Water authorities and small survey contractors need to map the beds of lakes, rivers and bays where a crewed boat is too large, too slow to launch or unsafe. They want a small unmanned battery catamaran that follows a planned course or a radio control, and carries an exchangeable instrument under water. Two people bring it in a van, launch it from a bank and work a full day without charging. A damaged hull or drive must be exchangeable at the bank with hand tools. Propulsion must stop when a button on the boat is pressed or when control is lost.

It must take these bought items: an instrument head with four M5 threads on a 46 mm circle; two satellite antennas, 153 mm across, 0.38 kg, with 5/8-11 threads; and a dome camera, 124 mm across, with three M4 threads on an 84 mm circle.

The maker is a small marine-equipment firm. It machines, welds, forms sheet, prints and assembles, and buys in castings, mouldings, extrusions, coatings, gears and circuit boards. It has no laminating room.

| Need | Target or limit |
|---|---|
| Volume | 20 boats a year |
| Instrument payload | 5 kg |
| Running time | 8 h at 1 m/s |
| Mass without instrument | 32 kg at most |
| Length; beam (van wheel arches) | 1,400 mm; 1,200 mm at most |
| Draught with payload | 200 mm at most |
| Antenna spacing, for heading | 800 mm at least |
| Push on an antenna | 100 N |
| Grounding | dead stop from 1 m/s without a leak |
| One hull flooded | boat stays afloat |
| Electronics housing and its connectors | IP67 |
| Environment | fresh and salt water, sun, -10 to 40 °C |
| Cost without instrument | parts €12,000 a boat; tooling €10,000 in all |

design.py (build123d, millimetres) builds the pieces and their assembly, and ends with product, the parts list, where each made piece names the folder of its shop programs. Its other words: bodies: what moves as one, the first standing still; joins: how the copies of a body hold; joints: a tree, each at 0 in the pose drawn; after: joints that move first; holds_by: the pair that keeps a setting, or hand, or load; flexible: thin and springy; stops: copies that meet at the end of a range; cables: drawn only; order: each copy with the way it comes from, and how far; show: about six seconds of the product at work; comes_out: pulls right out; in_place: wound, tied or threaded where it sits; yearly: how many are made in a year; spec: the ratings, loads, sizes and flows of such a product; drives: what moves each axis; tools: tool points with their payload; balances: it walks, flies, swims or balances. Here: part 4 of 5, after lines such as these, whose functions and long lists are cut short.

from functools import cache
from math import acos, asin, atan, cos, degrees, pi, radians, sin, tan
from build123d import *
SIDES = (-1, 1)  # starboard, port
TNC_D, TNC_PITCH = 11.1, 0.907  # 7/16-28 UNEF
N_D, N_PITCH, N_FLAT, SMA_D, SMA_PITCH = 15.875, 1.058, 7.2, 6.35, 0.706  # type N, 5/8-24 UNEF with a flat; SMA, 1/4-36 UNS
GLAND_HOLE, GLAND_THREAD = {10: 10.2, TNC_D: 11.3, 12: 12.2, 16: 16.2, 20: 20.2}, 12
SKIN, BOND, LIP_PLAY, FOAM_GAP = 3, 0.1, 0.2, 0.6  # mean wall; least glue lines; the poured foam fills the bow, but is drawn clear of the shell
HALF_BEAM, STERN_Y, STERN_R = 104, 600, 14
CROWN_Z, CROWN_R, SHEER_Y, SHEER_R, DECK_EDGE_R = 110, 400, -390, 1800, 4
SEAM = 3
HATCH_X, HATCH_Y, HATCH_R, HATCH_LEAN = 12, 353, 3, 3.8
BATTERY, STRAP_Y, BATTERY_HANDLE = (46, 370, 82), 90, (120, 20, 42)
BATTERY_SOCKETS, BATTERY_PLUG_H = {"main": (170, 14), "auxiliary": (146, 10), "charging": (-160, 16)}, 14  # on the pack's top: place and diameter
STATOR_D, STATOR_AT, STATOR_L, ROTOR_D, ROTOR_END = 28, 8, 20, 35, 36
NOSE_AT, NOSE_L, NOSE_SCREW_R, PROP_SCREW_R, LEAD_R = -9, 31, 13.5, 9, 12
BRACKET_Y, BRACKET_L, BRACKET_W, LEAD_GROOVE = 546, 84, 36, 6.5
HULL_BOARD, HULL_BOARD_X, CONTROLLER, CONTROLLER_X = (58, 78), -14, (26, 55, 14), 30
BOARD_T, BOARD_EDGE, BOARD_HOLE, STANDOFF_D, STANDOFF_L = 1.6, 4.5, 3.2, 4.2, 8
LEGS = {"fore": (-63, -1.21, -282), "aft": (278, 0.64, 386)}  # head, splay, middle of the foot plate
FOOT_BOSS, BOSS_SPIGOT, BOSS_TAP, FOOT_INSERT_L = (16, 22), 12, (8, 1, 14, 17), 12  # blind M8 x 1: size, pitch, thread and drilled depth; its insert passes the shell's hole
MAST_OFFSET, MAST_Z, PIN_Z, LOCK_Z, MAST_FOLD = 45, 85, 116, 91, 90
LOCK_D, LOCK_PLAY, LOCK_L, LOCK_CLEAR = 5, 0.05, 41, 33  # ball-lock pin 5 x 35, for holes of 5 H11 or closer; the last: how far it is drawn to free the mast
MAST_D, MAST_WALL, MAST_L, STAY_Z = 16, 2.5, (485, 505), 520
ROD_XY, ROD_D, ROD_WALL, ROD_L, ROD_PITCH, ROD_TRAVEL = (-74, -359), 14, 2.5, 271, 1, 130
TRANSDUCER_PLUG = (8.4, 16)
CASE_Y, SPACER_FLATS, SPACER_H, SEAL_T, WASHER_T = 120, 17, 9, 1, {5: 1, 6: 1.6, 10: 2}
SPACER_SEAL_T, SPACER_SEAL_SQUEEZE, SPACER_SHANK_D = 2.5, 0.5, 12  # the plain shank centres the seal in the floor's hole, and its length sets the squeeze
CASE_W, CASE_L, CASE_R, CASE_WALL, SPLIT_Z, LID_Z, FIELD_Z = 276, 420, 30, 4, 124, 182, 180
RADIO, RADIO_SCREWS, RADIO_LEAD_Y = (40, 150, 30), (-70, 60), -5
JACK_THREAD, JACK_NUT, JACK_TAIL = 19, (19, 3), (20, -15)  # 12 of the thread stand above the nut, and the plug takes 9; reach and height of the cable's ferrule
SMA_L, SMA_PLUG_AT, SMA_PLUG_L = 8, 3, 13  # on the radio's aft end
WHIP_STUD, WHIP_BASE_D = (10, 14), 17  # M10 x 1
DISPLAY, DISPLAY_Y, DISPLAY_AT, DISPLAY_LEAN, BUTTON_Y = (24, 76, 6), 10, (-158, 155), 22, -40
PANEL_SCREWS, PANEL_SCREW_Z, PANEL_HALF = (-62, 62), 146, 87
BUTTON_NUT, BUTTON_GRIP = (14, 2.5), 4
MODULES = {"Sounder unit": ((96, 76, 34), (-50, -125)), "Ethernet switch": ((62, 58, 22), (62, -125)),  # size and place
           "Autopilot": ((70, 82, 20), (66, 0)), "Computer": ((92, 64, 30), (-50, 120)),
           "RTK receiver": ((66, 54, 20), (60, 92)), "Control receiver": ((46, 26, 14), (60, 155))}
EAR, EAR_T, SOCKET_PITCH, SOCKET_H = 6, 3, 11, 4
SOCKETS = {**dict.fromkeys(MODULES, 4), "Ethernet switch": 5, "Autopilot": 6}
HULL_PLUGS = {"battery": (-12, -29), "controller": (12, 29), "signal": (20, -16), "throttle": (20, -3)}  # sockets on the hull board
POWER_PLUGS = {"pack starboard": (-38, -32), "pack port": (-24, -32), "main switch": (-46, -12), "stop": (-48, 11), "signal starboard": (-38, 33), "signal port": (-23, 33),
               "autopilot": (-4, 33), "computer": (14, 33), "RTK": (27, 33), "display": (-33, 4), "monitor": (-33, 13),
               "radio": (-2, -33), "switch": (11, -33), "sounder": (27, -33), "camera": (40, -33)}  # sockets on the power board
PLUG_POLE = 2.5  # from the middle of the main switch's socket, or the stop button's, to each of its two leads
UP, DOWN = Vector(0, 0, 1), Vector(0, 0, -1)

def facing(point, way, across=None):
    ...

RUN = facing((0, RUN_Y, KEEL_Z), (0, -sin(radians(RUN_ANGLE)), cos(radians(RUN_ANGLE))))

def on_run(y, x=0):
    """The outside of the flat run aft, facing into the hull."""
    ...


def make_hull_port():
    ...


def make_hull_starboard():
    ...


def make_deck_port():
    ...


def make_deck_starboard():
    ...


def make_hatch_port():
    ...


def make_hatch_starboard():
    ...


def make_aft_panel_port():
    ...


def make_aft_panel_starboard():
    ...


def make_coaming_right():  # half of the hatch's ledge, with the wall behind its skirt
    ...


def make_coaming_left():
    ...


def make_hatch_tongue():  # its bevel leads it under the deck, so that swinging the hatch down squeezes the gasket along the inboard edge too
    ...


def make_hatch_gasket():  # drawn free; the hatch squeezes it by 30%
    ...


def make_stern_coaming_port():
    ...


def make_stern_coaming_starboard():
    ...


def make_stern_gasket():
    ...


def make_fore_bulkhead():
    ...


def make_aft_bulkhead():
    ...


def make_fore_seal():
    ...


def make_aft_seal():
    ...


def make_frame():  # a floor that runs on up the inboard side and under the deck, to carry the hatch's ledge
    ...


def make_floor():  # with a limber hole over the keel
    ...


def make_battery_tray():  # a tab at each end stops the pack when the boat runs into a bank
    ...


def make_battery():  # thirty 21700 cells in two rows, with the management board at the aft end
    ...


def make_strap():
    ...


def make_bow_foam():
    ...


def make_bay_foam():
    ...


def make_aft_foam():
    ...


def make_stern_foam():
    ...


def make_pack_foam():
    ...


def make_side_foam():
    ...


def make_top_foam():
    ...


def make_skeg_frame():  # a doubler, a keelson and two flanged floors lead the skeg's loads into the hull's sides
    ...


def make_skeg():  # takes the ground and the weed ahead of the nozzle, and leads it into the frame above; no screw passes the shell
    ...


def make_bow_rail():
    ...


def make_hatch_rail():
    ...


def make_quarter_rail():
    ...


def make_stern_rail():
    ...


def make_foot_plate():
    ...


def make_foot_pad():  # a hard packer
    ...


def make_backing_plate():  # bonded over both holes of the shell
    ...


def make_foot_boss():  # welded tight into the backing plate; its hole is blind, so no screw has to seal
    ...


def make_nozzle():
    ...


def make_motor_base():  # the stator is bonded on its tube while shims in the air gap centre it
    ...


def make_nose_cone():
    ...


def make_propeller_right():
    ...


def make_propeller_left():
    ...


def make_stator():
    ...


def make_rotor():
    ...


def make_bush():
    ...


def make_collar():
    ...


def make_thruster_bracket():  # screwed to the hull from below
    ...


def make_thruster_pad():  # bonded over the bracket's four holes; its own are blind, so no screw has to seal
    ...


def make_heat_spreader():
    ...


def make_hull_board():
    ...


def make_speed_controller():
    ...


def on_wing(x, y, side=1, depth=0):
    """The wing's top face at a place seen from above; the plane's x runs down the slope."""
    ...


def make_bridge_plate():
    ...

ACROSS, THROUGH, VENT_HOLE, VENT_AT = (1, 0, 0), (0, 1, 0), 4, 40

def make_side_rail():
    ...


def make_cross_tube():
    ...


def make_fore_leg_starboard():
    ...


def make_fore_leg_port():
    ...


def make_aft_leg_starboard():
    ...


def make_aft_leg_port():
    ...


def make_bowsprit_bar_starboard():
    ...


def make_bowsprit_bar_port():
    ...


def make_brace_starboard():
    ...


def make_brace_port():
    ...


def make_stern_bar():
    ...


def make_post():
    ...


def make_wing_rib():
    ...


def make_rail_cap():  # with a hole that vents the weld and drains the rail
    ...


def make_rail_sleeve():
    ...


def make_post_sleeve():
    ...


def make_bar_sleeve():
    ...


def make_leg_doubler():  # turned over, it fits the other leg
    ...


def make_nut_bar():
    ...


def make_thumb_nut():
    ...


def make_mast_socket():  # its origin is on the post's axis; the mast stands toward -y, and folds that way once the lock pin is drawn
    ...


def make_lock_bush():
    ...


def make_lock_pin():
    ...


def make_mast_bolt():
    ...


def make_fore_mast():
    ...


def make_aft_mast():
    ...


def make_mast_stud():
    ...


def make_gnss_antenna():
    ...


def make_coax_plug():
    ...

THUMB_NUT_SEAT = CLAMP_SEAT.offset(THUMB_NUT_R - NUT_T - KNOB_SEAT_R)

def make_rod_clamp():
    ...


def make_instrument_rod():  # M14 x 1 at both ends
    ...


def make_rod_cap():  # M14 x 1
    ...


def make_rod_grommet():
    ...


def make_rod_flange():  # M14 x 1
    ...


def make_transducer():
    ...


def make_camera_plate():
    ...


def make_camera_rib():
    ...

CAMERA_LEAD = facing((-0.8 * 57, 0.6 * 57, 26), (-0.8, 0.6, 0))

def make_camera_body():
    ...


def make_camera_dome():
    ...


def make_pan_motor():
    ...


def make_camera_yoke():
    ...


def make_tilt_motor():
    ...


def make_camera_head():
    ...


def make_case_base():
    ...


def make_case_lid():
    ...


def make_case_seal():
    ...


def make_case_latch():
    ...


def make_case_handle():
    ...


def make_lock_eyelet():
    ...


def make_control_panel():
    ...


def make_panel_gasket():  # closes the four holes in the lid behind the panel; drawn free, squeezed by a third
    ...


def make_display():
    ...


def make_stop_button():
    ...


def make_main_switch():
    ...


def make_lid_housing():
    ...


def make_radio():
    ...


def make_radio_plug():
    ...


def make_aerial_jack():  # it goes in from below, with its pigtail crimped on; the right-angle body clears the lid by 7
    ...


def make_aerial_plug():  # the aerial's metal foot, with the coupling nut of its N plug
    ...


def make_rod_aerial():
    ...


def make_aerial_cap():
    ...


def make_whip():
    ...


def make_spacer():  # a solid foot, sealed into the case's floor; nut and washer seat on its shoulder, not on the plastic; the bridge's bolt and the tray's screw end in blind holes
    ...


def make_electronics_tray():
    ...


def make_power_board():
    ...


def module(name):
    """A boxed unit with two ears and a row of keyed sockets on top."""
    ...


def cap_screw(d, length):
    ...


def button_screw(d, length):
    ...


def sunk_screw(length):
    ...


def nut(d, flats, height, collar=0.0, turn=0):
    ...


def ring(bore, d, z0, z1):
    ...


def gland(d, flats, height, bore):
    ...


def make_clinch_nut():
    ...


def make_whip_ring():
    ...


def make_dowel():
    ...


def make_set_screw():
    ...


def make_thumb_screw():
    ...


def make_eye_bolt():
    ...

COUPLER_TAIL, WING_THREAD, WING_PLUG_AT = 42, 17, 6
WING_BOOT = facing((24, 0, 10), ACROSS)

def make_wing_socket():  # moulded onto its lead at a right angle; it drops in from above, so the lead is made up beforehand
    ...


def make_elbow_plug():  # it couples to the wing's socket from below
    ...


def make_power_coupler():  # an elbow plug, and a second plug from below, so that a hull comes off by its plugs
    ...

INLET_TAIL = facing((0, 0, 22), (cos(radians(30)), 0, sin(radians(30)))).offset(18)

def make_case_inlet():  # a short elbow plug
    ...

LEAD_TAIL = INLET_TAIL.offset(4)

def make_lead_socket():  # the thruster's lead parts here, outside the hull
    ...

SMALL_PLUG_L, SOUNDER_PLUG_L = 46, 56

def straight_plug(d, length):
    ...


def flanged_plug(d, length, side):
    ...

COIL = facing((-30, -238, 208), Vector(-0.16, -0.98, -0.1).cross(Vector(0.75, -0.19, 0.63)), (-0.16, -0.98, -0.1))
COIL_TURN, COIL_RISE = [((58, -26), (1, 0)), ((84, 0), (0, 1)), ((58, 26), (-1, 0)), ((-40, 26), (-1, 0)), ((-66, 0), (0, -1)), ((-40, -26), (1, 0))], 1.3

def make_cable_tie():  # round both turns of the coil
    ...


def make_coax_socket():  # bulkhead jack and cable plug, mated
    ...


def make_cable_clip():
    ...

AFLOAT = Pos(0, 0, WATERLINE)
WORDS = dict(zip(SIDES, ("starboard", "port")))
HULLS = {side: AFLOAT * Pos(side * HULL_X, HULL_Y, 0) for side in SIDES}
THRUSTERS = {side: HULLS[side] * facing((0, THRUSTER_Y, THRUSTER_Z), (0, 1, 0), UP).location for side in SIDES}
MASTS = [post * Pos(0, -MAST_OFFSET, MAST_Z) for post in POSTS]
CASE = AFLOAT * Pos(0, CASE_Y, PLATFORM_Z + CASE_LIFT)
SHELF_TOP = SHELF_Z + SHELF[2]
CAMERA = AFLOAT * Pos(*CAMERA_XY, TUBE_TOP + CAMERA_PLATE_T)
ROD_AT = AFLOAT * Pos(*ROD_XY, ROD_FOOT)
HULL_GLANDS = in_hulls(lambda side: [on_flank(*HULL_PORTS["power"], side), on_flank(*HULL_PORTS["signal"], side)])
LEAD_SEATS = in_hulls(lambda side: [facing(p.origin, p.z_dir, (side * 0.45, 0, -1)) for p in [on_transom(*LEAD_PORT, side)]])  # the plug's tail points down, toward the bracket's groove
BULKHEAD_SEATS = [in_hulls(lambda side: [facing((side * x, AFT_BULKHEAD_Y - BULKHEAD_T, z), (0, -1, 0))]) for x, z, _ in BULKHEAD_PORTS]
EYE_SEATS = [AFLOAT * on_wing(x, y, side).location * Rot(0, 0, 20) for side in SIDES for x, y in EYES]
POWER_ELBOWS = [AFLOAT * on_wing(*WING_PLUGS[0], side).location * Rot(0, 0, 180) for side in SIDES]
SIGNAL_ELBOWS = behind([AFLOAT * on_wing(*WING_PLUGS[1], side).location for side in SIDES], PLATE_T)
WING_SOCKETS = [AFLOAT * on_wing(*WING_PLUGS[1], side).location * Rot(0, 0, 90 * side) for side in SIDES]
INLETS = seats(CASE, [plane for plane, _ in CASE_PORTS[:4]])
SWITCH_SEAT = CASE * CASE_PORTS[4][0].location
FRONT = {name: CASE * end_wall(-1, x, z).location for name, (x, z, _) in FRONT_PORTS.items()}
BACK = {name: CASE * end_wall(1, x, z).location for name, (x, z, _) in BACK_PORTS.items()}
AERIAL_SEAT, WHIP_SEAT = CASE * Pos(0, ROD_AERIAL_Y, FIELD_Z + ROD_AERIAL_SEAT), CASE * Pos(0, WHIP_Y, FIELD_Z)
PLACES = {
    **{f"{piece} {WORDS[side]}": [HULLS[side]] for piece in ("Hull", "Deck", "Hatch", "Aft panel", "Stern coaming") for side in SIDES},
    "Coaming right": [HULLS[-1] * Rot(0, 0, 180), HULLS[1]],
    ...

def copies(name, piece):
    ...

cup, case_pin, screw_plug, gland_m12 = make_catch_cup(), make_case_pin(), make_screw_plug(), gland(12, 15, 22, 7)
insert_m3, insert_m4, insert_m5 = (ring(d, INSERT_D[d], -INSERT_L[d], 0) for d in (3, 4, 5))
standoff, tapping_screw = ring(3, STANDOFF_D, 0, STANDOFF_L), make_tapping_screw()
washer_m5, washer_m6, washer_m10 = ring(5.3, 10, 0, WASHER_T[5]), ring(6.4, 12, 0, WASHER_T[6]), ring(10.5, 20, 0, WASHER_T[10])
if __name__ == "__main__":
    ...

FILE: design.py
    nut_m10, nut_m12, lock_m5, lock_m6 = nut(10, 16, 5), nut(12, 18, 6), nut(5, 8, 4.7, 1.5), nut(6, 10, 5.2, 1.8)
    nylon_m12, nylon_m16, nylon_m20 = nut(12, 17, 5), nut(16, 22, 5), nut(20, 26, 5)
    cap_m4, cap_m5, button_m3, button_m4 = cap_screw(4, 10), cap_screw(5, 16), button_screw(3, 6), button_screw(4, 10)
    assembly = Compound(children=[
        *copies("Hull starboard", make_hull_starboard()),  # Hull starboard
        *copies("Hull port", make_hull_port()),  # Hull port
        *copies("Deck starboard", make_deck_starboard()),  # Deck starboard
        *copies("Deck port", make_deck_port()),  # Deck port
        *copies("Hatch starboard", make_hatch_starboard()),  # Hatch starboard
        *copies("Hatch port", make_hatch_port()),  # Hatch port
        *copies("Aft panel starboard", make_aft_panel_starboard()),  # Aft panel starboard
        *copies("Aft panel port", make_aft_panel_port()),  # Aft panel port
        *copies("Stern coaming starboard", make_stern_coaming_starboard()),  # Stern coaming starboard
        *copies("Stern coaming port", make_stern_coaming_port()),  # Stern coaming port
        *copies("Coaming right", make_coaming_right()),  # Coaming right
        *copies("Coaming left", make_coaming_left()),  # Coaming left
        *copies("Hatch tongue", make_hatch_tongue()),  # Hatch tongue
        *copies("Hatch gasket", make_hatch_gasket()),  # Hatch gasket
        *copies("Stern gasket", make_stern_gasket()),  # Stern gasket
        *copies("Hatch cup", cup),  # Hatch cup
        *copies("Panel cup", cup),  # Panel cup
        *copies("Hatch insert", insert_m4),  # Hatch insert
        *copies("Panel insert", insert_m4),  # Panel insert
        *copies("Hatch screw", cap_m4),  # Hatch screw
        *copies("Panel screw", cap_m4),  # Panel screw
        *copies("Bow rail", make_bow_rail()),  # Bow rail
        *copies("Hatch rail", make_hatch_rail()),  # Hatch rail
        *copies("Quarter rail", make_quarter_rail()),  # Quarter rail
        *copies("Stern rail", make_stern_rail()),  # Stern rail
        *copies("Fore bulkhead", make_fore_bulkhead()),  # Fore bulkhead
        *copies("Aft bulkhead", make_aft_bulkhead()),  # Aft bulkhead
        *copies("Fore seal", make_fore_seal()),  # Fore seal
        *copies("Aft seal", make_aft_seal()),  # Aft seal
        *copies("Floor", make_floor()),  # Floor
        *copies("Frame", make_frame()),  # Frame
        *copies("Bow foam", make_bow_foam()),  # Bow foam
        *copies("Bay foam", make_bay_foam()),  # Bay foam
        *copies("Aft foam", make_aft_foam()),  # Aft foam
        *copies("Stern foam", make_stern_foam()),  # Stern foam
        *copies("Pack foam", make_pack_foam()),  # Pack foam
        *copies("Side foam", make_side_foam()),  # Side foam
        *copies("Top foam", make_top_foam()),  # Top foam
        *copies("Skeg", make_skeg()),  # Skeg
        *copies("Skeg frame", make_skeg_frame()),  # Skeg frame

        *copies("Battery tray", make_battery_tray()),  # Battery tray
        *copies("Battery", make_battery()),  # Battery
        *copies("Battery strap", make_strap()),  # Battery strap
        *copies("Backing plate", make_backing_plate()),  # Backing plate
        *copies("Foot boss", make_foot_boss()),  # Foot boss
        *copies("Foot insert", ring(6, BOSS_TAP[0], -FOOT_INSERT_L, 0)),  # Foot insert
        *copies("Foot pad", make_foot_pad()),  # Foot pad
        *copies("Foot plate", make_foot_plate()),  # Foot plate
        *copies("Foot washer", washer_m6),  # Foot washer
        *copies("Foot screw", cap_screw(6, 25)),  # Foot screw
        *copies("Hull gland", gland_m12),  # Hull gland
        *copies("Lead socket", make_lead_socket()),  # Lead socket
        *copies("Signal gland", gland_m12),  # Signal gland
        *copies("Main gland", gland(16, 19, 25, 10)),  # Main gland
        *copies("Hull vent", screw_plug),  # Hull vent
        *copies("Bulkhead vent", screw_plug),  # Bulkhead vent
        *copies("Drain plug", screw_plug),  # Drain plug
        *copies("Hull gland nut", nylon_m12),  # Hull gland nut
        *copies("Signal gland nut", nylon_m12),  # Signal gland nut
        *copies("Hull vent nut", nylon_m12),  # Hull vent nut
        *copies("Bulkhead vent nut", nylon_m12),  # Bulkhead vent nut
        *copies("Drain nut", nut_m12),  # Drain nut
        *copies("Main gland nut", nylon_m16),  # Main gland nut
        *copies("Lead nut", nylon_m20),  # Lead nut
        *copies("Nozzle", make_nozzle()),  # Nozzle
        *copies("Motor base", make_motor_base()),  # Motor base
        *copies("Nose cone", make_nose_cone()),  # Nose cone
        *copies("Propeller right", make_propeller_right()),  # Propeller right
        *copies("Propeller left", make_propeller_left()),  # Propeller left
        *copies("Stator", make_stator()),  # Stator
        *copies("Rotor", make_rotor()),  # Rotor
        *copies("Bush", make_bush()),  # Bush
        *copies("Thrust washer", washer_m5),  # Thrust washer
        *copies("Collar", make_collar()),  # Collar
        *copies("Collar screw", make_set_screw()),  # Collar screw
        *copies("Propeller screw", button_m3),  # Propeller screw
        *copies("Arm screw", tapping_screw),  # Arm screw
        *copies("Nose insert", insert_m3),  # Nose insert
        *copies("Nose screw", cap_screw(3, 12)),  # Nose screw
        *copies("Nozzle insert", insert_m3),  # Nozzle insert
        *copies("Nozzle screw", cap_screw(3, 10)),  # Nozzle screw
        *copies("Thruster bracket", make_thruster_bracket()),  # Thruster bracket
        *copies("Thruster pad", make_thruster_pad()),  # Thruster pad
        *copies("Pad insert", insert_m5),  # Pad insert
        *copies("Bracket washer", washer_m5),  # Bracket washer
        *copies("Bracket screw", cap_m5),  # Bracket screw
        *copies("Heat spreader", make_heat_spreader()),  # Heat spreader
        *copies("Spreader insert", insert_m4),  # Spreader insert
        *copies("Spreader screw", button_m4),  # Spreader screw
        *copies("Hull board standoff", standoff),  # Hull board standoff
        *copies("Hull board", make_hull_board()),  # Hull board
        *copies("Hull board screw", button_m3),  # Hull board screw
        *copies("Speed controller", make_speed_controller()),  # Speed controller
        *copies("Bridge plate", make_bridge_plate()),  # Bridge plate
        *copies("Side rail", make_side_rail()),  # Side rail
        *copies("Cross tube", make_cross_tube()),  # Cross tube
        *copies("Fore leg starboard", make_fore_leg_starboard()),  # Fore leg starboard
        *copies("Fore leg port", make_fore_leg_port()),  # Fore leg port
        *copies("Aft leg starboard", make_aft_leg_starboard()),  # Aft leg starboard
        *copies("Aft leg port", make_aft_leg_port()),  # Aft leg port
        *copies("Bowsprit bar starboard", make_bowsprit_bar_starboard()),  # Bowsprit bar starboard
        *copies("Bowsprit bar port", make_bowsprit_bar_port()),  # Bowsprit bar port
        *copies("Brace starboard", make_brace_starboard()),  # Brace starboard
        *copies("Brace port", make_brace_port()),  # Brace port
        *copies("Stern bar", make_stern_bar()),  # Stern bar
        *copies("Post", make_post()),  # Post
        *copies("Wing rib", make_wing_rib()),  # Wing rib
        *copies("Leg doubler", make_leg_doubler()),  # Leg doubler
        *copies("Rail cap", make_rail_cap()),  # Rail cap
        *copies("Rail sleeve", make_rail_sleeve()),  # Rail sleeve
        *copies("Post sleeve", make_post_sleeve()),  # Post sleeve
        *copies("Bar sleeve", make_bar_sleeve()),  # Bar sleeve
        *copies("Eye bolt", make_eye_bolt()),  # Eye bolt
        *copies("Eye nut", lock_m6),  # Eye nut
        *copies("Power coupler", make_power_coupler()),  # Power coupler
        *copies("Wing socket", make_wing_socket()),  # Wing socket
        *copies("Elbow plug", make_elbow_plug()),  # Elbow plug
        *copies("Elbow nut", nylon_m16),  # Elbow nut
        *copies("Mast socket", make_mast_socket()),  # Mast socket
        *copies("Nut bar", make_nut_bar()),  # Nut bar
        *copies("Keeper screw", tapping_screw),  # Keeper screw
        *copies("Socket dowel", make_dowel()),  # Socket dowel
        *copies("Lock bush", make_lock_bush()),  # Lock bush
        *copies("Socket screw", button_screw(5, 40)),  # Socket screw
        *copies("Fore mast", make_fore_mast()),  # Fore mast
        *copies("Aft mast", make_aft_mast()),  # Aft mast
        *copies("Mast bolt", make_mast_bolt()),  # Mast bolt
        *copies("Mast washer", washer_m5),  # Mast washer
        *copies("Mast nut", lock_m5),  # Mast nut
        *copies("Lock pin", make_lock_pin()),  # Lock pin
        *copies("Thumb nut", make_thumb_nut()),  # Thumb nut
        *copies("Thumb screw", make_thumb_screw()),  # Thumb screw
        *copies("Mast stud", make_mast_stud()),  # Mast stud
        *copies("GNSS antenna", make_gnss_antenna()),  # GNSS antenna
        *copies("Coax plug", make_coax_plug()),  # Coax plug
        *copies("Rod clamp", make_rod_clamp()),  # Rod clamp
        *copies("Clamp screw", button_screw(5, 55)),  # Clamp screw
        *copies("Clamp washer", washer_m5),  # Clamp washer
        *copies("Clamp bolt", button_screw(5, 35)),  # Clamp bolt
        *copies("Clamp nut", lock_m5),  # Clamp nut
        *copies("Cable clip", make_cable_clip()),  # Cable clip
        *copies("Clip screw", button_screw(5, 30)),  # Clip screw
        *copies("Clip nut", lock_m5),  # Clip nut
        *copies("Cable tie", make_cable_tie()),  # Cable tie
        *copies("Instrument rod", make_instrument_rod()),  # Instrument rod
        *copies("Rod cap", make_rod_cap()),  # Rod cap
        *copies("Rod flange", make_rod_flange()),  # Rod flange
        *copies("Rod grommet", make_rod_grommet()),  # Rod grommet
        *copies("Transducer", make_transducer()),  # Transducer
        *copies("Transducer screw", button_screw(5, 12)),  # Transducer screw
        *copies("Camera plate", make_camera_plate()),  # Camera plate
        *copies("Camera rib", make_camera_rib()),  # Camera rib
        *copies("Camera plate screw", sunk_screw(35)),  # Camera plate screw
        *copies("Camera plate nut", lock_m5),  # Camera plate nut
        *copies("Camera body", make_camera_body()),  # Camera body
        *copies("Camera dome", make_camera_dome()),  # Camera dome
        *copies("Pan motor", make_pan_motor()),  # Pan motor
        *copies("Camera yoke", make_camera_yoke()),  # Camera yoke
        *copies("Tilt motor", make_tilt_motor()),  # Tilt motor
        *copies("Camera head", make_camera_head()),  # Camera head
        *copies("Camera screw", button_screw(4, 12)),  # Camera screw
        *copies("Case base", make_case_base()),  # Case base
        *copies("Case handle", make_case_handle()),  # Case handle
        *copies("Lock eyelet", make_lock_eyelet()),  # Lock eyelet
        *copies("Case lid", make_case_lid()),  # Case lid
        *copies("Case seal", make_case_seal()),  # Case seal
        *copies("Case latch", make_case_latch()),  # Case latch
        *copies("Latch pin", case_pin),  # Latch pin
        *copies("Hinge pin", case_pin),  # Hinge pin
        *copies("Case spacer", make_spacer()),  # Case spacer
        *copies("Spacer seal", ring(SPACER_SHANK_D, SPACER_FLATS, 0, SPACER_SEAL_T)),  # Spacer seal
        *copies("Case washer", washer_m10),  # Case washer
        *copies("Electronics tray", make_electronics_tray()),  # Electronics tray
        *copies("Tray screw", button_screw(4, 8)),  # Tray screw
        *copies("Rail washer", washer_m6),  # Rail washer
        *copies("Case bolt", cap_screw(6, 65)),  # Case bolt
        *copies("Case nut", nut_m10),  # Case nut
        *copies("Case inlet", make_case_inlet()),  # Case inlet
        *copies("Main switch", make_main_switch()),  # Main switch
        *copies("Sounder plug", flanged_plug(16, SOUNDER_PLUG_L, 29)),  # Sounder plug
        *copies("Small plug", flanged_plug(12, SMALL_PLUG_L, 22)),  # Small plug
        *copies("Coax socket", make_coax_socket()),  # Coax socket
        *copies("Coax nut", nut(TNC_D, 14, 3)),  # Coax nut
        *copies("Capped socket", straight_plug(12, 20)),  # Capped socket
        *copies("Case vent", screw_plug),  # Case vent
        *copies("Inlet nut", nylon_m16),  # Inlet nut
        *copies("Switch nut", nylon_m16),  # Switch nut
        *copies("Plug nut", nylon_m12),  # Plug nut
        *copies("Sounder unit", module("Sounder unit")),  # Sounder unit
        *copies("Ethernet switch", module("Ethernet switch")),  # Ethernet switch
        *copies("Autopilot", module("Autopilot")),  # Autopilot
        *copies("Computer", module("Computer")),  # Computer
        *copies("RTK receiver", module("RTK receiver")),  # RTK receiver
        *copies("Control receiver", module("Control receiver")),  # Control receiver
        *copies("Module nut", make_clinch_nut()),  # Module nut
        *copies("Module screw", button_screw(3, 8)),  # Module screw
        *copies("Power board standoff", standoff),  # Power board standoff
        *copies("Power board", make_power_board()),  # Power board
        *copies("Power board screw", button_m3),  # Power board screw
        *copies("Control panel", make_control_panel()),  # Control panel
        *copies("Display", make_display()),  # Display
        *copies("Stop button", make_stop_button()),  # Stop button
        *copies("Button nut", nut(12, *BUTTON_NUT, turn=30)),  # Button nut
        *copies("Panel gasket", make_panel_gasket()),  # Panel gasket
        *copies("Lid housing", make_lid_housing()),  # Lid housing
        *copies("Lid insert", insert_m4),  # Lid insert
        *copies("Lid washer", ring(4.05, 10, 0, SEAL_T)),  # Lid washer
        *copies("Lid screw", button_screw(4, 12)),  # Lid screw
        *copies("Radio modem", make_radio()),  # Radio modem
        *copies("Radio plug", make_radio_plug()),  # Radio plug
        *copies("Aerial jack", make_aerial_jack()),  # Aerial jack
        *copies("Aerial plug", make_aerial_plug()),  # Aerial plug
        *copies("Rod aerial", make_rod_aerial()),  # Rod aerial
        *copies("Aerial cap", make_aerial_cap()),  # Aerial cap
        *copies("Rod aerial nut", nut(N_D, *JACK_NUT)),  # Rod aerial nut
        *copies("Whip", make_whip()),  # Whip
        *copies("Whip O-ring", make_whip_ring()),  # Whip O-ring
        *copies("Whip washer", washer_m10),  # Whip washer
        *copies("Whip nut", nut_m10),  # Whip nut
    ])


# ---------------------------------------------------------------- the product

YELLOW, YELLOW_PAINT, CASE_YELLOW = "#f0b818 plastic", "#f0b818 paint", "#f7cd05 plastic"
BLACK, GREY, WHITE, FENDER, POWDER = "black plastic", "#303134 plastic", "white plastic", "#22222c rubber", "#2a2b2e paint"
STEEL, ANODISED, SEALED = "stainless steel", "aluminium", "black paint"
SHEET, TUBE, MAST_TUBE, STAINLESS, BRONZE = "aluminium 5052-H32", "aluminium 6063-T6", "aluminium 6061-T6", "stainless steel 316", "phosphor bronze"
THRUSTER_MOTOR = "flooded brushless outrunner motor 2816, 24 V 300 W, 200 rpm/V, sensorless: epoxy-coated stator, magnet rotor with 5 mm shaft"
DOME_CAMERA = "IP66 pan-tilt dome camera 12 V 5 W with two geared stepper motors and home switches"
CASE_BASE, CASE_LID = "IP67 hard case 440 x 296 x 182: base with handle", "IP67 hard case 440 x 296 x 182: lid with seal"
CASE_PIN = "knurled pin of the hard case, 4 x 56"
ROD_AERIAL = "glass-fibre rod antenna 2.4 GHz with N plug"


def made(folder, material, finish, **more):
    return {"folder": folder, "material": material, "finish": finish, **more}


def bought(name, material, finish, grams, *threads):
    return {"bought": name, "material": material, "finish": finish, "grams": grams, **({"threads": list(threads)} if threads else {})}


def standard(name, finish=STEEL, **more):
    return {"bought": name, "finish": finish, **more}


def bonded_washer(d, outside):
    return bought(f"bonded sealing washer M{d} x {outside}, A4 with EPDM lip", STAINLESS, STEEL, round(outside ** 2 / 210, 1))


def male(d, pitch, length):
    return {"male": True, "d": d, "pitch": pitch, "from": [0, 0, 0], "to": [0, 0, -length]}


def female(d, pitch, mouth, way, depth):
    return {"male": False, "d": d, "pitch": pitch, "from": list(Vector(mouth)), "to": list(Vector(mouth) + Vector(way) * depth)}


def xyz(v):
    return [round(c, 4) for c in Vector(v)]


def where(frame, point=(0, 0, 0)):
    return xyz((frame * Pos(Vector(point))).position)


VENT = bought("membrane vent plug M12 x 1.5 with O-ring", "PA6", BLACK, 4, male(12, 1.5, 10))
GLANDS = {d: bought(f"IP68 cable gland M{d} x 1.5 with O-ring, thread {GLAND_THREAD} long", "PA6", BLACK, d / 2, male(d, 1.5, GLAND_THREAD)) for d in (12, 16)}
GLAND_NUTS = {d: bought(f"gland lock nut M{d} x 1.5", "PA6", BLACK, d / 10, female(d, 1.5, (0, 0, 0), UP, 5)) for d in (12, 16, 20)}
SEALANT = bought("polyurethane marine sealant, gunned in place", "rubber PU", "#e4e4dc rubber", 14)


def names(*pieces, half=None):
    """The copies of some pieces; half: only those of the starboard (0) or port (1) side, or of the fore (0) or aft (1) mast."""
    out = []
    for piece in pieces:
        count = len(PLACES[piece])
        first, last = (0, count) if half is None else (half * count // 2, (half + 1) * count // 2)
        out += [f"{piece}-{k + 1}" for k in range(first, last)]
    return out


def put(*pieces, half=None, way=None, travel=30, back=False):
    """A step for each copy, which comes along its own axis unless a way is given."""
    steps = []
    for copy in names(*pieces, half=half):
        piece, number = copy.rsplit("-", 1)
        axis = Plane(PLACES[piece][int(number) - 1]).z_dir
        steps.append({"put": [copy], "from": xyz(Vector(way).normalized() if way else -axis if back else axis), "travel": travel})
    return steps


def group(name, steps, way, travel):
    return [{"group": name, "steps": steps}, {"put": [f"@{name}"], "from": xyz(Vector(way).normalized()), "travel": travel}]


def first(*copies):
    return [{"put": list(copies)}]


AFT, FORWARD = (0, 1, 0), (0, -1, 0)
FOLDS, LOCKS = ("fore mast", "aft mast"), ("fore lock pin", "aft lock pin")
PROPELLERS = ("Propeller right-1", "Propeller left-1")
COAMINGS = (("Coaming right-1", "Coaming left-1"), ("Coaming left-2", "Coaming right-2"))  # fore and aft, in each hull


def thruster_steps(k):
    n, word = k + 1, WORDS[SIDES[k]]
    motor = [*first(f"Motor base-{n}"), *put("Nose insert", half=k), *put("Bush", half=k, back=True), *put("Stator", "Rotor", half=k, travel=50),
             *put("Thrust washer", "Collar", half=k, back=True), *put("Collar screw", half=k), {"put": [PROPELLERS[k]], "from": AFT, "travel": 40}, *put("Propeller screw", half=k)]
    return [*first(f"Nozzle-{n}"), *put("Nozzle insert", half=k), *group(f"{word} motor", motor, FORWARD, 60), *put("Arm screw", half=k),
            *put("Nose cone", half=k, back=True), *put("Nose screw", half=k), *put("Thruster bracket", half=k), *put("Nozzle screw", half=k, travel=40)]


def hull_steps(k):
    n, word, down = k + 1, WORDS[SIDES[k]], dict(half=k, way=UP, travel=200)
    pad = [*first(f"Thruster pad-{n}"), *put("Spreader insert", "Pad insert", half=k)]
    spreader = [*first(f"Heat spreader-{n}"), *put("Hull board standoff", half=k, back=True), *put("Hull board", "Hull board screw", half=k)]
    fore = [*first(f"Fore bulkhead-{n}"), {"put": [f"Fore seal-{n}"], "in_place": "poured"}]
    aft = [*first(f"Aft bulkhead-{n}"), *put("Main gland", "Main gland nut", "Signal gland", "Signal gland nut", "Bulkhead vent", "Bulkhead vent nut", half=k),
           {"put": [f"Aft seal-{n}"], "in_place": "poured"}]
    coamings = [step for c, coaming in enumerate(COAMINGS[k]) for step in group(f"{word} coaming {c + 1}", [*first(coaming), put("Hatch insert", half=k)[c]], UP, 120)]
    cradle = [*first(f"Battery tray-{n}"), *put("Floor", half=k, way=DOWN), *put("Frame", half=k, way=(-SIDES[k], 0, 0), travel=110)]
    bosses, inserts = put("Foot boss", half=k), put("Foot insert", half=k)
    backings = [step for c, plate in enumerate(names("Backing plate", half=k))
                for step in group(f"{word} backing {c + 1}", [*first(plate), *bosses[2 * c:2 * c + 2], *inserts[2 * c:2 * c + 2]], UP, 200)]
    return [*first(f"Hull {word}-1"), *put("Skeg", half=k, back=True), *group(f"{word} pad", pad, UP, 140), *put("Drain plug", "Drain nut", half=k, travel=20),
            *put("Skeg frame", **down), *group(f"{word} cradle", cradle, UP, 200), *backings,
            *group(f"{word} fore bulkhead", fore, UP, 180), {"put": [f"Bow foam-{n}"], "in_place": "poured"}, *group(f"{word} aft bulkhead", aft, UP, 160),
            *put("Hull gland", "Hull gland nut", "Lead socket", "Lead nut", "Hull vent", "Hull vent nut", half=k, travel=20), *put("Bay foam", "Aft foam", "Pack foam", "Side foam", "Top foam", **down), *put("Stern foam", half=k, travel=150),
            *group(f"{word} thruster", thruster_steps(k), DOWN, 40), *put("Bracket washer", "Bracket screw", half=k),
            *group(f"{word} spreader", spreader, UP, 120), *put("Spreader screw", "Speed controller", half=k), *coamings,
            *group(f"{word} stern coaming", [*first(f"Stern coaming {word}-1"), *put("Panel insert", half=k)], UP, 80), *put(f"Deck {word}", travel=60),
            *put("Bow rail", half=k, way=FORWARD, travel=360), *put("Quarter rail", half=k, way=(SIDES[k], 0, 0)), *put("Hatch gasket", "Stern gasket", half=k, way=UP),
            *put("Foot pad", half=k, way=(-SIDES[k], 0, 0))]


def closing_steps(k):
    n, side = k + 1, SIDES[k]
    word, out = WORDS[side], (side, 0, 0)
    hatch = [*first(f"Hatch {word}-1"), *put("Hatch cup", half=k), *put("Hatch tongue", half=k, back=True), *put("Hatch rail", half=k, way=out)]
    panel = [*first(f"Aft panel {word}-1"), *put("Panel cup", half=k), *put("Stern rail", half=k, way=out)]
    swing = {"at": where(HULLS[side], (side * (HATCH_X - SEAM), 0, CROWN_Z - SKIN)), "axis": [0, -side, 0], "angle": 12}  # tongue in first, then down
    return [*put("Battery", half=k, travel=190), *({"put": [strap], "in_place": "tied"} for strap in names("Battery strap", half=k)),
            {"group": f"{word} hatch", "steps": hatch}, {"put": [f"@{word} hatch"], "turn": swing, "path": [[side * 14, 0, 2.8], [0, 0, 110]]}, *put("Hatch screw", half=k),
            *group(f"{word} aft panel", panel, UP, 90), *put("Panel screw", half=k)]


def mast_steps(k):
    socket = [*first(f"Mast socket-{k + 1}"), *put("Nut bar", half=k, way=DOWN, travel=50), *put("Keeper screw", "Socket dowel", half=k), *put("Lock bush", half=k, back=True)]
    return [*group(f"socket {k + 1}", socket, (FORWARD, AFT)[k], 30), *put("Socket screw", half=k, travel=42), *put(("Fore mast", "Aft mast")[k], travel=110),
            *put("Mast bolt", half=k, travel=60), *put("Mast washer", "Mast nut", half=k), *put("Lock pin", half=k, travel=LOCK_L + 2), *put("Mast stud", "GNSS antenna", "Coax plug", half=k)]


LEG_TUBES = [f"{name.title()} leg {WORDS[side]}" for side in SIDES for name in LEGS]
BRIDGE_STEPS = [*first("Bridge plate-1"), *put("Side rail", "Cross tube", "Rail cap", *LEG_TUBES, "Wing rib", way=DOWN, travel=120),
                *put("Leg doubler", way=FORWARD), *(step for k, side in enumerate(SIDES) for step in put("Foot plate", half=k, way=(side, 0, 0))),
                *put("Bowsprit bar starboard", "Bowsprit bar port", way=FORWARD), *put("Stern bar", way=AFT), *put("Post", way=DOWN, travel=80), *put("Brace starboard", "Brace port", way=FORWARD, travel=60),
                *put("Rail sleeve", "Post sleeve", travel=55), *put("Bar sleeve", back=True, travel=22), *put("Eye bolt", "Eye nut", travel=20),
                *put("Wing socket", "Power coupler", "Elbow nut", "Elbow plug", travel=COUPLER_TAIL + 2)]
BASE_STEPS = [*first("Case base-1", "Case handle-1", "Lock eyelet-1"), *put("Spacer seal", "Case spacer", back=True), *put("Case washer", "Case nut"),
              *put("Case inlet", "Main switch", "Sounder plug", "Small plug", "Coax socket", "Capped socket", "Case vent", "Inlet nut", "Switch nut", "Coax nut", "Plug nut", travel=35)]
TRAY_STEPS = [*first("Electronics tray-1"), *put("Power board standoff", back=True), *put("Module nut"), *put("Power board", "Power board screw", *MODULES, "Module screw")]
PANEL_STEPS = [*first("Control panel-1"), *put("Lid insert")[:2], *put("Display", "Button nut", "Stop button"), *put("Panel gasket", back=True)]
HOUSING_STEPS = [*first("Lid housing-1"), *put("Lid insert")[2:], *put("Aerial jack", back=True), *put("Rod aerial nut")]
LID_STEPS = [*first("Case lid-1", "Case seal-1"), *group("panel", PANEL_STEPS, (-1, 0, 0), 50), *put("Radio modem", "Radio plug"),
             *group("housing", HOUSING_STEPS, UP, 60), *put("Lid washer", "Lid screw", "Whip O-ring", "Whip", "Whip washer", "Whip nut", travel=20),
             *group("aerial", first(*names("Aerial plug", "Rod aerial", "Aerial cap")), UP, 30)]
CLAMP_STEPS = [*first("Rod clamp-1"), *put("Thumb nut", way=-THUMB_NUT_SEAT.x_dir)]
ROD_STEPS = [*first("Rod flange-1"), *put("Instrument rod"), *put("Transducer", back=True), *put("Transducer screw", travel=15)]
CAMERA_PARTS = names("Camera body", "Camera dome", "Pan motor", "Camera yoke", "Tilt motor", "Camera head")


def pairs(pieces, hosts, kind):
    """Joins each copy to its host; several copies in a row share one."""
    return [[copy, hosts[k * len(hosts) // len(pieces)], kind] for k, copy in enumerate(pieces)]


def both(piece):
    return [f"{piece} {word}-1" for word in WORDS.values()]


WELDS = [*pairs(names("Side rail", "Cross tube", *LEG_TUBES), ["Bridge plate-1"], "weld"),  # TIG
         *([cross, rail, "weld"] for cross in names("Cross tube") for rail in names("Side rail")),
         *pairs(names(*LEG_TUBES), names("Side rail"), "weld"), *pairs(names("Foot plate"), names(*LEG_TUBES), "weld"),
         *pairs(names("Rail cap"), names("Side rail"), "weld"), *pairs(both("Bowsprit bar"), names("Rail cap")[::2], "weld"), *pairs(names("Stern bar"), names("Rail cap")[1::2], "weld"),
         *pairs(names("Wing rib"), ["Bridge plate-1"], "weld"), *pairs(names(*LEG_TUBES), names("Wing rib"), "weld"),
         *pairs([*both("Bowsprit bar"), *names("Stern bar")], names("Post"), "weld"), *pairs(both("Brace"), ["Post-1"], "weld"), *pairs(both("Brace"), both("Fore leg"), "weld"),
         *pairs(names("Leg doubler"), both("Fore leg"), "weld"), *pairs(names("Camera rib"), names("Camera plate"), "weld"), *pairs(names("Foot boss"), names("Backing plate"), "weld"),
         *pairs(names("Rail sleeve"), names("Side rail"), "weld"), *pairs(names("Post sleeve"), names("Post"), "weld"),  # dressed flush
         *pairs(names("Bar sleeve"), ["Bowsprit bar starboard-1"] * 3 + ["Bowsprit bar port-1"] * 2 + ["Brace starboard-1"], "weld")]
# Toughened, gap-filling methacrylate bonds the hulls; gaskets, fenders, foam blocks and speed controllers have adhesive tape; stators, mast studs, the aerial's ends and display epoxy.
BONDS = [*(join for piece in ("Floor", "Frame", "Backing plate", "Fore seal", "Aft seal", "Thruster pad", "Skeg", "Skeg frame", "Foot pad", "Drain nut") for join in pairs(names(piece), both("Hull"), "glue")),
         *([*halves, "glue"] for halves in COAMINGS), *pairs(both("Stern coaming"), names("Aft bulkhead"), "glue"),
         *pairs(names("Frame"), [*COAMINGS[0], *COAMINGS[1]], "glue"), *pairs(names("Frame"), names("Battery tray"), "glue"), *pairs(names("Hatch tongue"), both("Hatch"), "glue"),
         *(join for pieces in (both("Deck"), both("Stern coaming"), [*COAMINGS[0], *COAMINGS[1]]) for join in pairs(pieces, both("Hull"), "glue")),
         *(join for pieces in ([*COAMINGS[0], *COAMINGS[1]], names("Frame"), names("Fore seal"), names("Aft seal"), names("Bow rail"), names("Quarter rail")) for join in pairs(pieces, both("Deck"), "glue")),
         *pairs(names("Bow foam"), names("Fore bulkhead"), "glue"), *pairs(names("Floor"), names("Battery tray"), "glue"), *pairs([*COAMINGS[0], *COAMINGS[1]], names("Hatch gasket"), "glue"), *pairs(names("Stern gasket"), both("Stern coaming"), "glue"),
         *pairs(names("Fore seal", "Aft seal"), names("Fore bulkhead", "Aft bulkhead"), "glue"), *pairs(names("Stern foam"), names("Skeg frame"), "glue"),
         *pairs(names("Bay foam"), names("Frame")[::2], "glue"), *pairs(names("Aft foam"), names("Frame")[1::2], "glue"),
         *pairs(names("Pack foam", "Top foam"), names("Bay foam")[::2] * 2, "glue"), *pairs(names("Side foam")[::2], names("Bay foam")[::2], "glue"), *pairs(names("Side foam")[1::2], names("Aft foam"), "glue"),
         *pairs(names("Hatch cup"), both("Hatch"), "glue"), *pairs(names("Hatch rail"), both("Hatch"), "glue"),
         *pairs(names("Panel cup"), both("Aft panel"), "glue"), *pairs(names("Stern rail"), both("Aft panel"), "glue"),
         *pairs(names("Stator"), names("Motor base"), "glue"), *pairs(names("Speed controller"), names("Heat spreader"), "glue"),
         *pairs(names("Mast stud"), names("Fore mast", "Aft mast"), "glue"), *pairs(names("Aerial plug", "Aerial cap"), names("Rod aerial"), "glue"), *pairs(names("Display", "Panel gasket"), ["Control panel-1"], "glue")]
PRESSES = [*pairs(names("Hatch insert"), [*COAMINGS[0], *COAMINGS[1]], "press"), *pairs(names("Panel insert"), both("Stern coaming"), "press"),
           *(join for piece, host in (("Bush", "Motor base"), ("Nose insert", "Motor base"), ("Nozzle insert", "Nozzle"), ("Pad insert", "Thruster pad"),
                                      ("Spreader insert", "Thruster pad"), ("Hull board standoff", "Heat spreader"), ("Socket dowel", "Mast socket"), ("Lock bush", "Mast socket"),
                                      ("Power board standoff", "Electronics tray"), ("Module nut", "Electronics tray"), ("Rod grommet", "Instrument rod")) for join in pairs(names(piece), names(host), "press")),
           *pairs(names("Lid insert"), ["Control panel-1", "Lid housing-1", "Lid housing-1"], "press"),
           *pairs(names("Hinge pin", "Latch pin"), ["Case base-1", "Case lid-1"], "press")]


def stop(frame, point=(0, 0, 0), way=UP, body="boat"):
    """A point on a cable's way, with its heading there."""
    plane = Plane(frame * facing(point, way).location)
    return [body, xyz(plane.origin), xyz(plane.z_dir)]


def cable(d, *stops, finish="black rubber"):
    """A cable through its stops; one given as (frame, x, y, z) takes its heading from its neighbours."""
    rows = [s if isinstance(s, list) else ["boat", where(s[0], s[1:]), None] for s in stops]
    for before, row, after in zip(rows, rows[1:], rows[2:]):
        row[2] = row[2] or xyz(((Vector(row[1]) - Vector(before[1])).normalized() + (Vector(after[1]) - Vector(row[1])).normalized()).normalized())
    return {"d": d, "finish": finish, "through": rows}


def through(seat, outside, inside, inward=True):
    """Both mouths of a gland."""
    return [stop(seat, (0, 0, z), DOWN if inward else UP) for z in (outside, -inside)[::1 if inward else -1]]


def hull_cables(k):
    side, hull = SIDES[k], HULLS[SIDES[k]]
    pack, pcb, esc, thruster = PLACES["Battery"][k], PLACES["Hull board"][k], PLACES["Speed controller"][k], THRUSTERS[side]
    (power, signal), lead = HULL_GLANDS[2 * k:2 * k + 2], LEAD_SEATS[k]
    plug = lambda name, way: stop(pcb, (*HULL_PLUGS[name], BOARD_T), way)
    outlet = lambda name: stop(pack, (0, BATTERY_SOCKETS[name][0], BATTERY[2] + BATTERY_PLUG_H))
    handed = lambda x, y, z: (side * x, y, z)
    at = lambda x, y, z, way: stop(hull, handed(x, y, z), handed(*way))
    groove = lambda y: stop(hull, on_run(y).offset(-LEAD_GROOVE / 2).origin, RUN.y_dir * -1)
    return [cable(7, outlet("main"), at(60, 196, 66, AFT), at(68, 268, 12, AFT), at(48, 356, 52, (-0.2, 1, 0)), *through(BULKHEAD_SEATS[0][k], 25, GLAND_THREAD), plug("battery", DOWN), finish="red rubber"),
            cable(5, outlet("auxiliary"), at(50, 122, 54, FORWARD), at(-15, 70, 64, (-1, -0.5, 0)), at(-69, -5, 46, (0, -1, -0.4)), *through(power, 22, GLAND_THREAD, False),
                  stop(AFLOAT, (side * 234, -88, 20), FORWARD), stop(POWER_ELBOWS[k], (0, 0, -COUPLER_TAIL))),
            cable(5, stop(SIGNAL_ELBOWS[k], (42, 0, 22), (1, 0, 0)), (AFLOAT, side * 232, 260, 58), *through(signal, 22, GLAND_THREAD), at(-66, 290, 28, AFT), at(-66, 360, 44, AFT),
                  *through(BULKHEAD_SEATS[1][k], 22, GLAND_THREAD), plug("signal", DOWN)),
            *(cable(3, stop(pcb, Vector(*HULL_PLUGS["controller"], BOARD_T) + Vector(2.5 * s, 0), UP), stop(pcb, (29 + 2.5 * s, 27 - 2 * s, 25), (1, -0.15, 0)),
                    stop(esc, (1.5 + 2.5 * s, 24, CONTROLLER[2]), DOWN), finish=finish) for s, finish in zip(SIDES, ("black rubber", "red rubber"))),
            cable(2.5, plug("throttle", UP), stop(pcb, (36, 10, 38), (1, 0.8, 0)), stop(esc, (9, 24, CONTROLLER[2]), DOWN), finish="white rubber"),
            cable(6, stop(esc, (0, -24, CONTROLLER[2])), stop(hull, (14 - side * 6, 540, 66), (-0.4 - side * 0.3, 1, 0)), stop(lead, (0, 0, -GLAND_THREAD))), cable(6, stop(lead, LEAD_TAIL.origin, LEAD_TAIL.z_dir),
                  at(-6, 635, 0, (0.15, 0, -1)), groove(STERN_Y), groove(BRACKET_Y - BRACKET_L / 2 + 2), stop(thruster, (LEAD_R + 20, 0, NOSE_AT - 19), (-1, 0, 0)),
                  stop(thruster, (LEAD_R, 0, NOSE_AT + 2)), stop(thruster, (LEAD_R, 0, STATOR_AT)))]


def socket_on(name, k, way):
    (_, _, h), (x, y) = MODULES[name]
    return stop(CASE, (x + SOCKET_PITCH * (k - (SOCKETS[name] - 1) / 2), y, SHELF_TOP + h + SOCKET_H), way)


def on_board(name, way, pole=0):
    return stop(PLACES["Power board"][0], Vector(*POWER_PLUGS[name], BOARD_T) + Vector(0, pole), way)


def arch(start, end, height, d=3, finish="red rubber"):
    """A lead inside the case that rises from one socket and drops into another."""
    a, b = Vector(start[1]), Vector(end[1])
    way = Vector(b.X - a.X, b.Y - a.Y).normalized()
    return cable(d, start, ["boat", xyz(((a.X + b.X) / 2, (a.Y + b.Y) / 2, CASE.position.Z + height)), xyz(way)], end, finish=finish)


def inside(seat, depth=12):
    return stop(seat, (0, 0, -depth), DOWN)


def to_lid(d, start, y, *rest, finish="red rubber"):
    """A lead that crosses the hinge in a loop along the wall, which pays out as the lid opens."""
    x = 110 - y / 4
    return cable(d, start, stop(CASE, (70, y, 88), (1, 0, 0)), stop(CASE, (x, y + 40, 98), AFT), stop(CASE, (x, y + 100, 123), UP),
                 stop(CASE, (x, y + 40, 148), FORWARD, "lid"), stop(CASE, (70, y, 156), (-1, 0, 0), "lid"), *rest, finish=finish)


def coil():
    """The spare length of the sounder's cable, which lets the rod rise."""
    return [stop(AFLOAT * COIL.location, (*at, COIL_RISE * (k - 8)), way) for k, (at, way) in enumerate([*COIL_TURN, *COIL_TURN, COIL_TURN[0]])]


def service_loop(k):
    """The signal lead from the wing to the case: it lies aft on the wing, so that its plug can be drawn."""
    side = SIDES[k]
    lying = lambda x, y, height, way: stop(AFLOAT * on_wing(x, y, side).location, (0, 0, height), (way[0], side * way[1], way[2]))
    return cable(5, stop(WING_SOCKETS[k], WING_BOOT.origin, ACROSS), lying(160, 292, 6, AFT), lying(178, 312, 6, ACROSS), lying(194, 290, 13, (0, -1, 0.45)),
                 stop(INLETS[2 * k + 1], INLET_TAIL.origin, -INLET_TAIL.z_dir))


def pigtail():
    """From the radio to the aerial's jack, in one turn that lets the housing be lifted."""
    z, r = JACK_TAIL[1], 13
    turn = [stop(AERIAL_SEAT, (r * sin(radians(a)), a / 90 - 36, z + r - r * cos(radians(a))), (cos(radians(a)), 0.1, sin(radians(a))), "lid") for a in (60, 180, 300)]
    return cable(2.5, stop(PLACES["Radio plug"][0], (0, 0, SMA_PLUG_L), UP, "lid"), *turn, stop(AERIAL_SEAT, (0, -JACK_TAIL[0], z), AFT, "lid"))


# Supply. Each pack gives 22.2 V (25.2 V full), and is charged through its own socket, in the hull or out of it. Its main lead (2 x 2.5 mm2, 25 A fuse on the pack)
# passes the hull board's 15 A fuse and 16 A relay to the speed controller, which feeds the thruster by a three-core lead. The controller measures both currents, and is
# set to 12 A from the pack and 19 A in the winding: at 0.048 N m/A that is 0.9 N m up to 2200 rpm, and 0.6 N m at 3300 rpm.
# The pack's second lead (2 x 1 mm2, 7.5 A fuse on the pack) runs through the coupler and the case's fore inlet to the power board, which joins both packs by diodes
# and, after the main switch and a 5 A fuse, makes three rails of 2 A: 12 V for the boat (relay coils, Ethernet switch, radio modem: 0.76 A), 5 V (computer, autopilot, RTK and
# control receivers: 1.8 A), and, behind a 2 A fuse of its own, 12 V for the payload (sounder, camera with its pan and tilt drivers: 0.92 A, each through a 0.75 A PTC).
# A fault in the camera, the sounder or their leads thus leaves thrusters and radio alive.
# Gauge. Ahead of the diodes each pack feeds one channel of the display, at its full voltage, through a 50 mA PTC, and the autopilot through a divider;
# the autopilot reports both packs ashore and turns home on the weaker one.
# Stop. The relay coils have no supply in the hulls: 12 V reaches them through a fuse, a transistor that the autopilot's watchdog holds on, the stop button and
# the signal cables (run, throttle, ground, live). A cut, short or wet cable drops them. The fourth core tells the autopilot whether each relay has really opened.
# Plugs. On the power board each pin-out has its own: packs JST VH, main switch JST NV, the boat's 12 V XH 2, the payload's 12 V Micro-Fit 2, 5 V PH 2, display PH 4,
# stop button XH 3, signal cables XH 4, autopilot XH 5 and monitor XH 6. Leads that fit each other's sockets carry the same voltage on the same pins.
# Each antenna has its coaxial cable; data run over Ethernet and serial leads.
CABLES = [
    *hull_cables(0), *hull_cables(1),
    *(cable(5, stop(POWER_ELBOWS[k], (42, 0, 22), (1, 0, 0)), (AFLOAT, side * 205, -62, 138), (AFLOAT, side * 186, -10, 155), stop(INLETS[2 * k], INLET_TAIL.origin, -INLET_TAIL.z_dir)) for k, side in enumerate(SIDES)),
    service_loop(0), service_loop(1),

    cable(4, inside(INLETS[0]), stop(CASE, (-108, -113, 45), UP), stop(CASE, (-102, -72, 78), AFT), on_board("pack starboard", DOWN), finish="red rubber"),
    cable(4, inside(INLETS[2]), stop(CASE, (108, -113, 45), UP), stop(CASE, (20, -70, 84), (-1, 0.3, 0)), on_board("pack port", DOWN), finish="red rubber"),
    cable(3, inside(INLETS[1]), stop(CASE, (-110, 110, 42), UP), stop(CASE, (-102, 74, 74), FORWARD), on_board("signal starboard", DOWN)),
    cable(3, inside(INLETS[3]), stop(CASE, (112, 118, 42), UP), stop(CASE, (20, 70, 90), (-1, -0.3, 0)), on_board("signal port", DOWN)),
    *(cable(2.4, stop(SWITCH_SEAT, (0, 2 * s, -30), DOWN), on_board("main switch", DOWN, PLUG_POLE * s), finish="red rubber") for s in SIDES),
    *(arch(on_board(plug, UP), socket_on(name, k, DOWN), height) for plug, name, k, height in
      (("sounder", "Sounder unit", 1, 88), ("switch", "Ethernet switch", 0, 74), ("computer", "Computer", 1, 86), ("autopilot", "Autopilot", 0, 76), ("monitor", "Autopilot", 5, 106), ("RTK", "RTK receiver", 0, 68))),
    *(arch(socket_on(a, i, UP), socket_on(b, j, DOWN), height, finish="blue rubber") for a, i, b, j, height in
      (("Sounder unit", 3, "Ethernet switch", 1, 84), ("Computer", 3, "Ethernet switch", 2, 112), ("Computer", 2, "Autopilot", 1, 96),
       ("RTK receiver", 1, "Autopilot", 2, 70), ("Control receiver", 3, "Autopilot", 4, 84), ("Control receiver", 2, "Autopilot", 3, 92))),
    cable(4, inside(FRONT["sounder"]), stop(CASE, (-30, -179, 52), UP), stop(CASE, (-37, -150, 80), AFT), socket_on("Sounder unit", 2, DOWN)),
    cable(3, inside(FRONT["spare"]), stop(CASE, (-30, -160, 92), (-1, 0.6, 0)), socket_on("Sounder unit", 0, DOWN)),
    cable(3, inside(FRONT["camera"]), stop(CASE, (12, -110, 56), AFT), stop(CASE, (2, -56, 62), (-0.4, 0.9, 0)), on_board("camera", DOWN), finish="red rubber"),
    cable(3, inside(FRONT["camera"]), stop(CASE, (45, -160, 72), (0.7, 0.7, 0.1)), socket_on("Ethernet switch", 3, DOWN), finish="blue rubber"),
    cable(3, inside(FRONT["coax"]), stop(CASE, (20, -40, 104), AFT), stop(CASE, (56, 60, 84), (0.3, 1, -0.5)), socket_on("RTK receiver", 2, DOWN)),
    cable(3, inside(BACK["coax"]), stop(CASE, (10, 172, 66), (1, -0.4, 0.3)), stop(CASE, (64, 118, 76), (0.5, -1, -0.2)), socket_on("RTK receiver", 3, DOWN)),
    to_lid(3, on_board("radio", UP), -30, stop(CASE, (2.5, RADIO_LEAD_Y - 2, FIELD_Z), UP, "lid")),
    to_lid(3, socket_on("Ethernet switch", 4, UP), -44, stop(CASE, (-2.5, RADIO_LEAD_Y, FIELD_Z), UP, "lid"), finish="blue rubber"),
    to_lid(3.5, on_board("display", UP), 25, *(stop(CASE, (x, DISPLAY_Y, PANEL_SCREW_Z), (-1, 0, 0), "lid") for x in (-120, -156)), finish="black rubber"),
    *(to_lid(1.6, on_board("stop", UP, PLUG_POLE * s), -12 + s, *(stop(CASE, (x, BUTTON_Y + s, PANEL_SCREW_Z), (-1, 0, 0), "lid") for x in (-120, -150)), finish=finish)
      for s, finish in zip(SIDES, ("black rubber", "red rubber"))),
    to_lid(2.5, socket_on("Control receiver", 0, UP), 70, stop(CASE, (30, -90, 144), (-0.2, -1, 0), "lid"), stop(WHIP_SEAT, (0, 0, -WHIP_STUD[1]), UP, "lid"), finish="black rubber"),
    pigtail(),
    cable(5, stop(PLACES["Coax plug"][0], (0, 0, 22), UP, FOLDS[0]), stop(AFLOAT, (30, -474, 420), (-0.05, -0.2, -1), FOLDS[0]), (AFLOAT, 20, -528, 285), (AFLOAT, 0, -556, 212), (AFLOAT, -14, -522, 166), (AFLOAT, -34, -484, 186),
          (AFLOAT, -30, -432, 224), (AFLOAT, -6, -320, 224), (AFLOAT, -8, -240, 243), stop(FRONT["coax"], (0, 0, SMALL_PLUG_L), DOWN)),
    cable(5, stop(PLACES["Coax plug"][1], (0, 0, 22), UP, FOLDS[1]), stop(AFLOAT, (-38, 546, 462), (-0.05, 0.25, -1), FOLDS[1]), (AFLOAT, -50, 622, 270), (AFLOAT, -42, 584, 196), (AFLOAT, -32, 500, 188), (AFLOAT, -62, 462, 168),
          (AFLOAT, -75, 520, 150), (AFLOAT, -100, 543, 139), (AFLOAT, -122, 520, 142), (AFLOAT, -75, 430, 188), stop(BACK["coax"], (0, 0, SMALL_PLUG_L), DOWN)),
    cable(5, stop(CAMERA, CAMERA_LEAD.offset(7).origin, CAMERA_LEAD.z_dir), (AFLOAT, 45, -290, 192), (AFLOAT, 22, -200, 196), stop(FRONT["camera"], (0, 0, SMALL_PLUG_L), DOWN), finish="white rubber"),
    cable(6, stop(FRONT["sounder"], (0, 0, SOUNDER_PLUG_L)), *coil(), stop(AFLOAT, (-68, -340, 211), (-0.4, -0.8, -0.2)),
          stop(ROD_AT, (0, 0, ROD_L + 6), DOWN, "rod"), stop(ROD_AT, (0, 0, TRANSDUCER_PLUG[1]), DOWN, "rod")),
    *(cable(2.5, stop(MASTS[1], (-side * MAST_D / 2, 0, STAY_Z - MAST_Z), (-side * 0.55, 0.4, -0.75), FOLDS[1]), stop(EYE_SEATS[2 * k + 1], (0, 0, 26), Plane(EYE_SEATS[2 * k + 1]).to_local_coords(
        EYE_SEATS[2 * k + 1].position * 2 - (MASTS[1] * Pos(0, 0, STAY_Z - MAST_Z)).position)), finish="#d9d5cb fabric") for k, side in enumerate(SIDES)),  # stays, unhooked from their eyes to fold the mast
]

LID_PARTS = names("Case lid", "Case seal", "Latch pin", "Control panel", "Display", "Stop button", "Button nut", "Panel gasket", "Lid housing", "Lid insert", "Lid washer", "Lid screw",
                  "Radio modem", "Radio plug", "Aerial jack", "Rod aerial nut", "Aerial plug", "Rod aerial", "Aerial cap", "Whip", "Whip O-ring", "Whip washer", "Whip nut")
LATCHES = ("fore latch", "aft latch")
PROPELLER_RPM = 3300

product = {
    "name": "Kalan catamaran hydrographic survey drone boat",
    "yearly": 20,
    # Screws and nuts are A4. The metal threads of the thrusters, the mast sockets, the foot inserts, the case's feet, the whip and the rod with its clamp are set with thread lock.
    # Screws that have no lock nut and pass ASA or polycarbonate, which thread lock would crack, carry a nylon patch. The rod's star knob runs free.
    "pieces": {
        "Hull starboard": made("hull_starboard", "ASA", YELLOW),
        "Hull port": made("hull_port", "ASA", YELLOW),
        "Deck starboard": made("deck_starboard", "ASA", YELLOW),
        "Deck port": made("deck_port", "ASA", YELLOW),
        "Hatch starboard": made("hatch_starboard", "ASA", YELLOW),
        "Hatch port": made("hatch_port", "ASA", YELLOW),
        "Aft panel starboard": made("aft_panel_starboard", "PA12", YELLOW_PAINT),
        "Aft panel port": made("aft_panel_port", "PA12", YELLOW_PAINT),
        "Stern coaming starboard": made("stern_coaming_starboard", "PA12", SEALED),
        "Stern coaming port": made("stern_coaming_port", "PA12", SEALED),
        "Coaming right": made("coaming_right", "PA12", SEALED),
        "Coaming left": made("coaming_left", "PA12", SEALED),
        "Hatch tongue": made("hatch_tongue", "ASA", BLACK),
        "Hatch gasket": bought("soft closed-cell EPDM foam strip 8 x 6, cut and joined to a ring", "foam", "black rubber", 10),
        "Stern gasket": made("stern_gasket", "foam", "black rubber"),
        "Hatch cup": made("catch_cup", "PA12", BLACK),
        "Panel cup": made("catch_cup", "PA12", BLACK),
        "Hatch insert": standard("INSERT M4x6", "brass"),
        "Panel insert": standard("INSERT M4x6", "brass"),
        "Hatch screw": standard("ISO4762 M4x10", "blackened steel", material=STAINLESS),
        "Panel screw": standard("ISO4762 M4x10", "blackened steel", material=STAINLESS),
        "Bow rail": bought("hollow half-round EPDM fender strip 22 x 12, 645 long", "rubber EPDM", FENDER, 110),
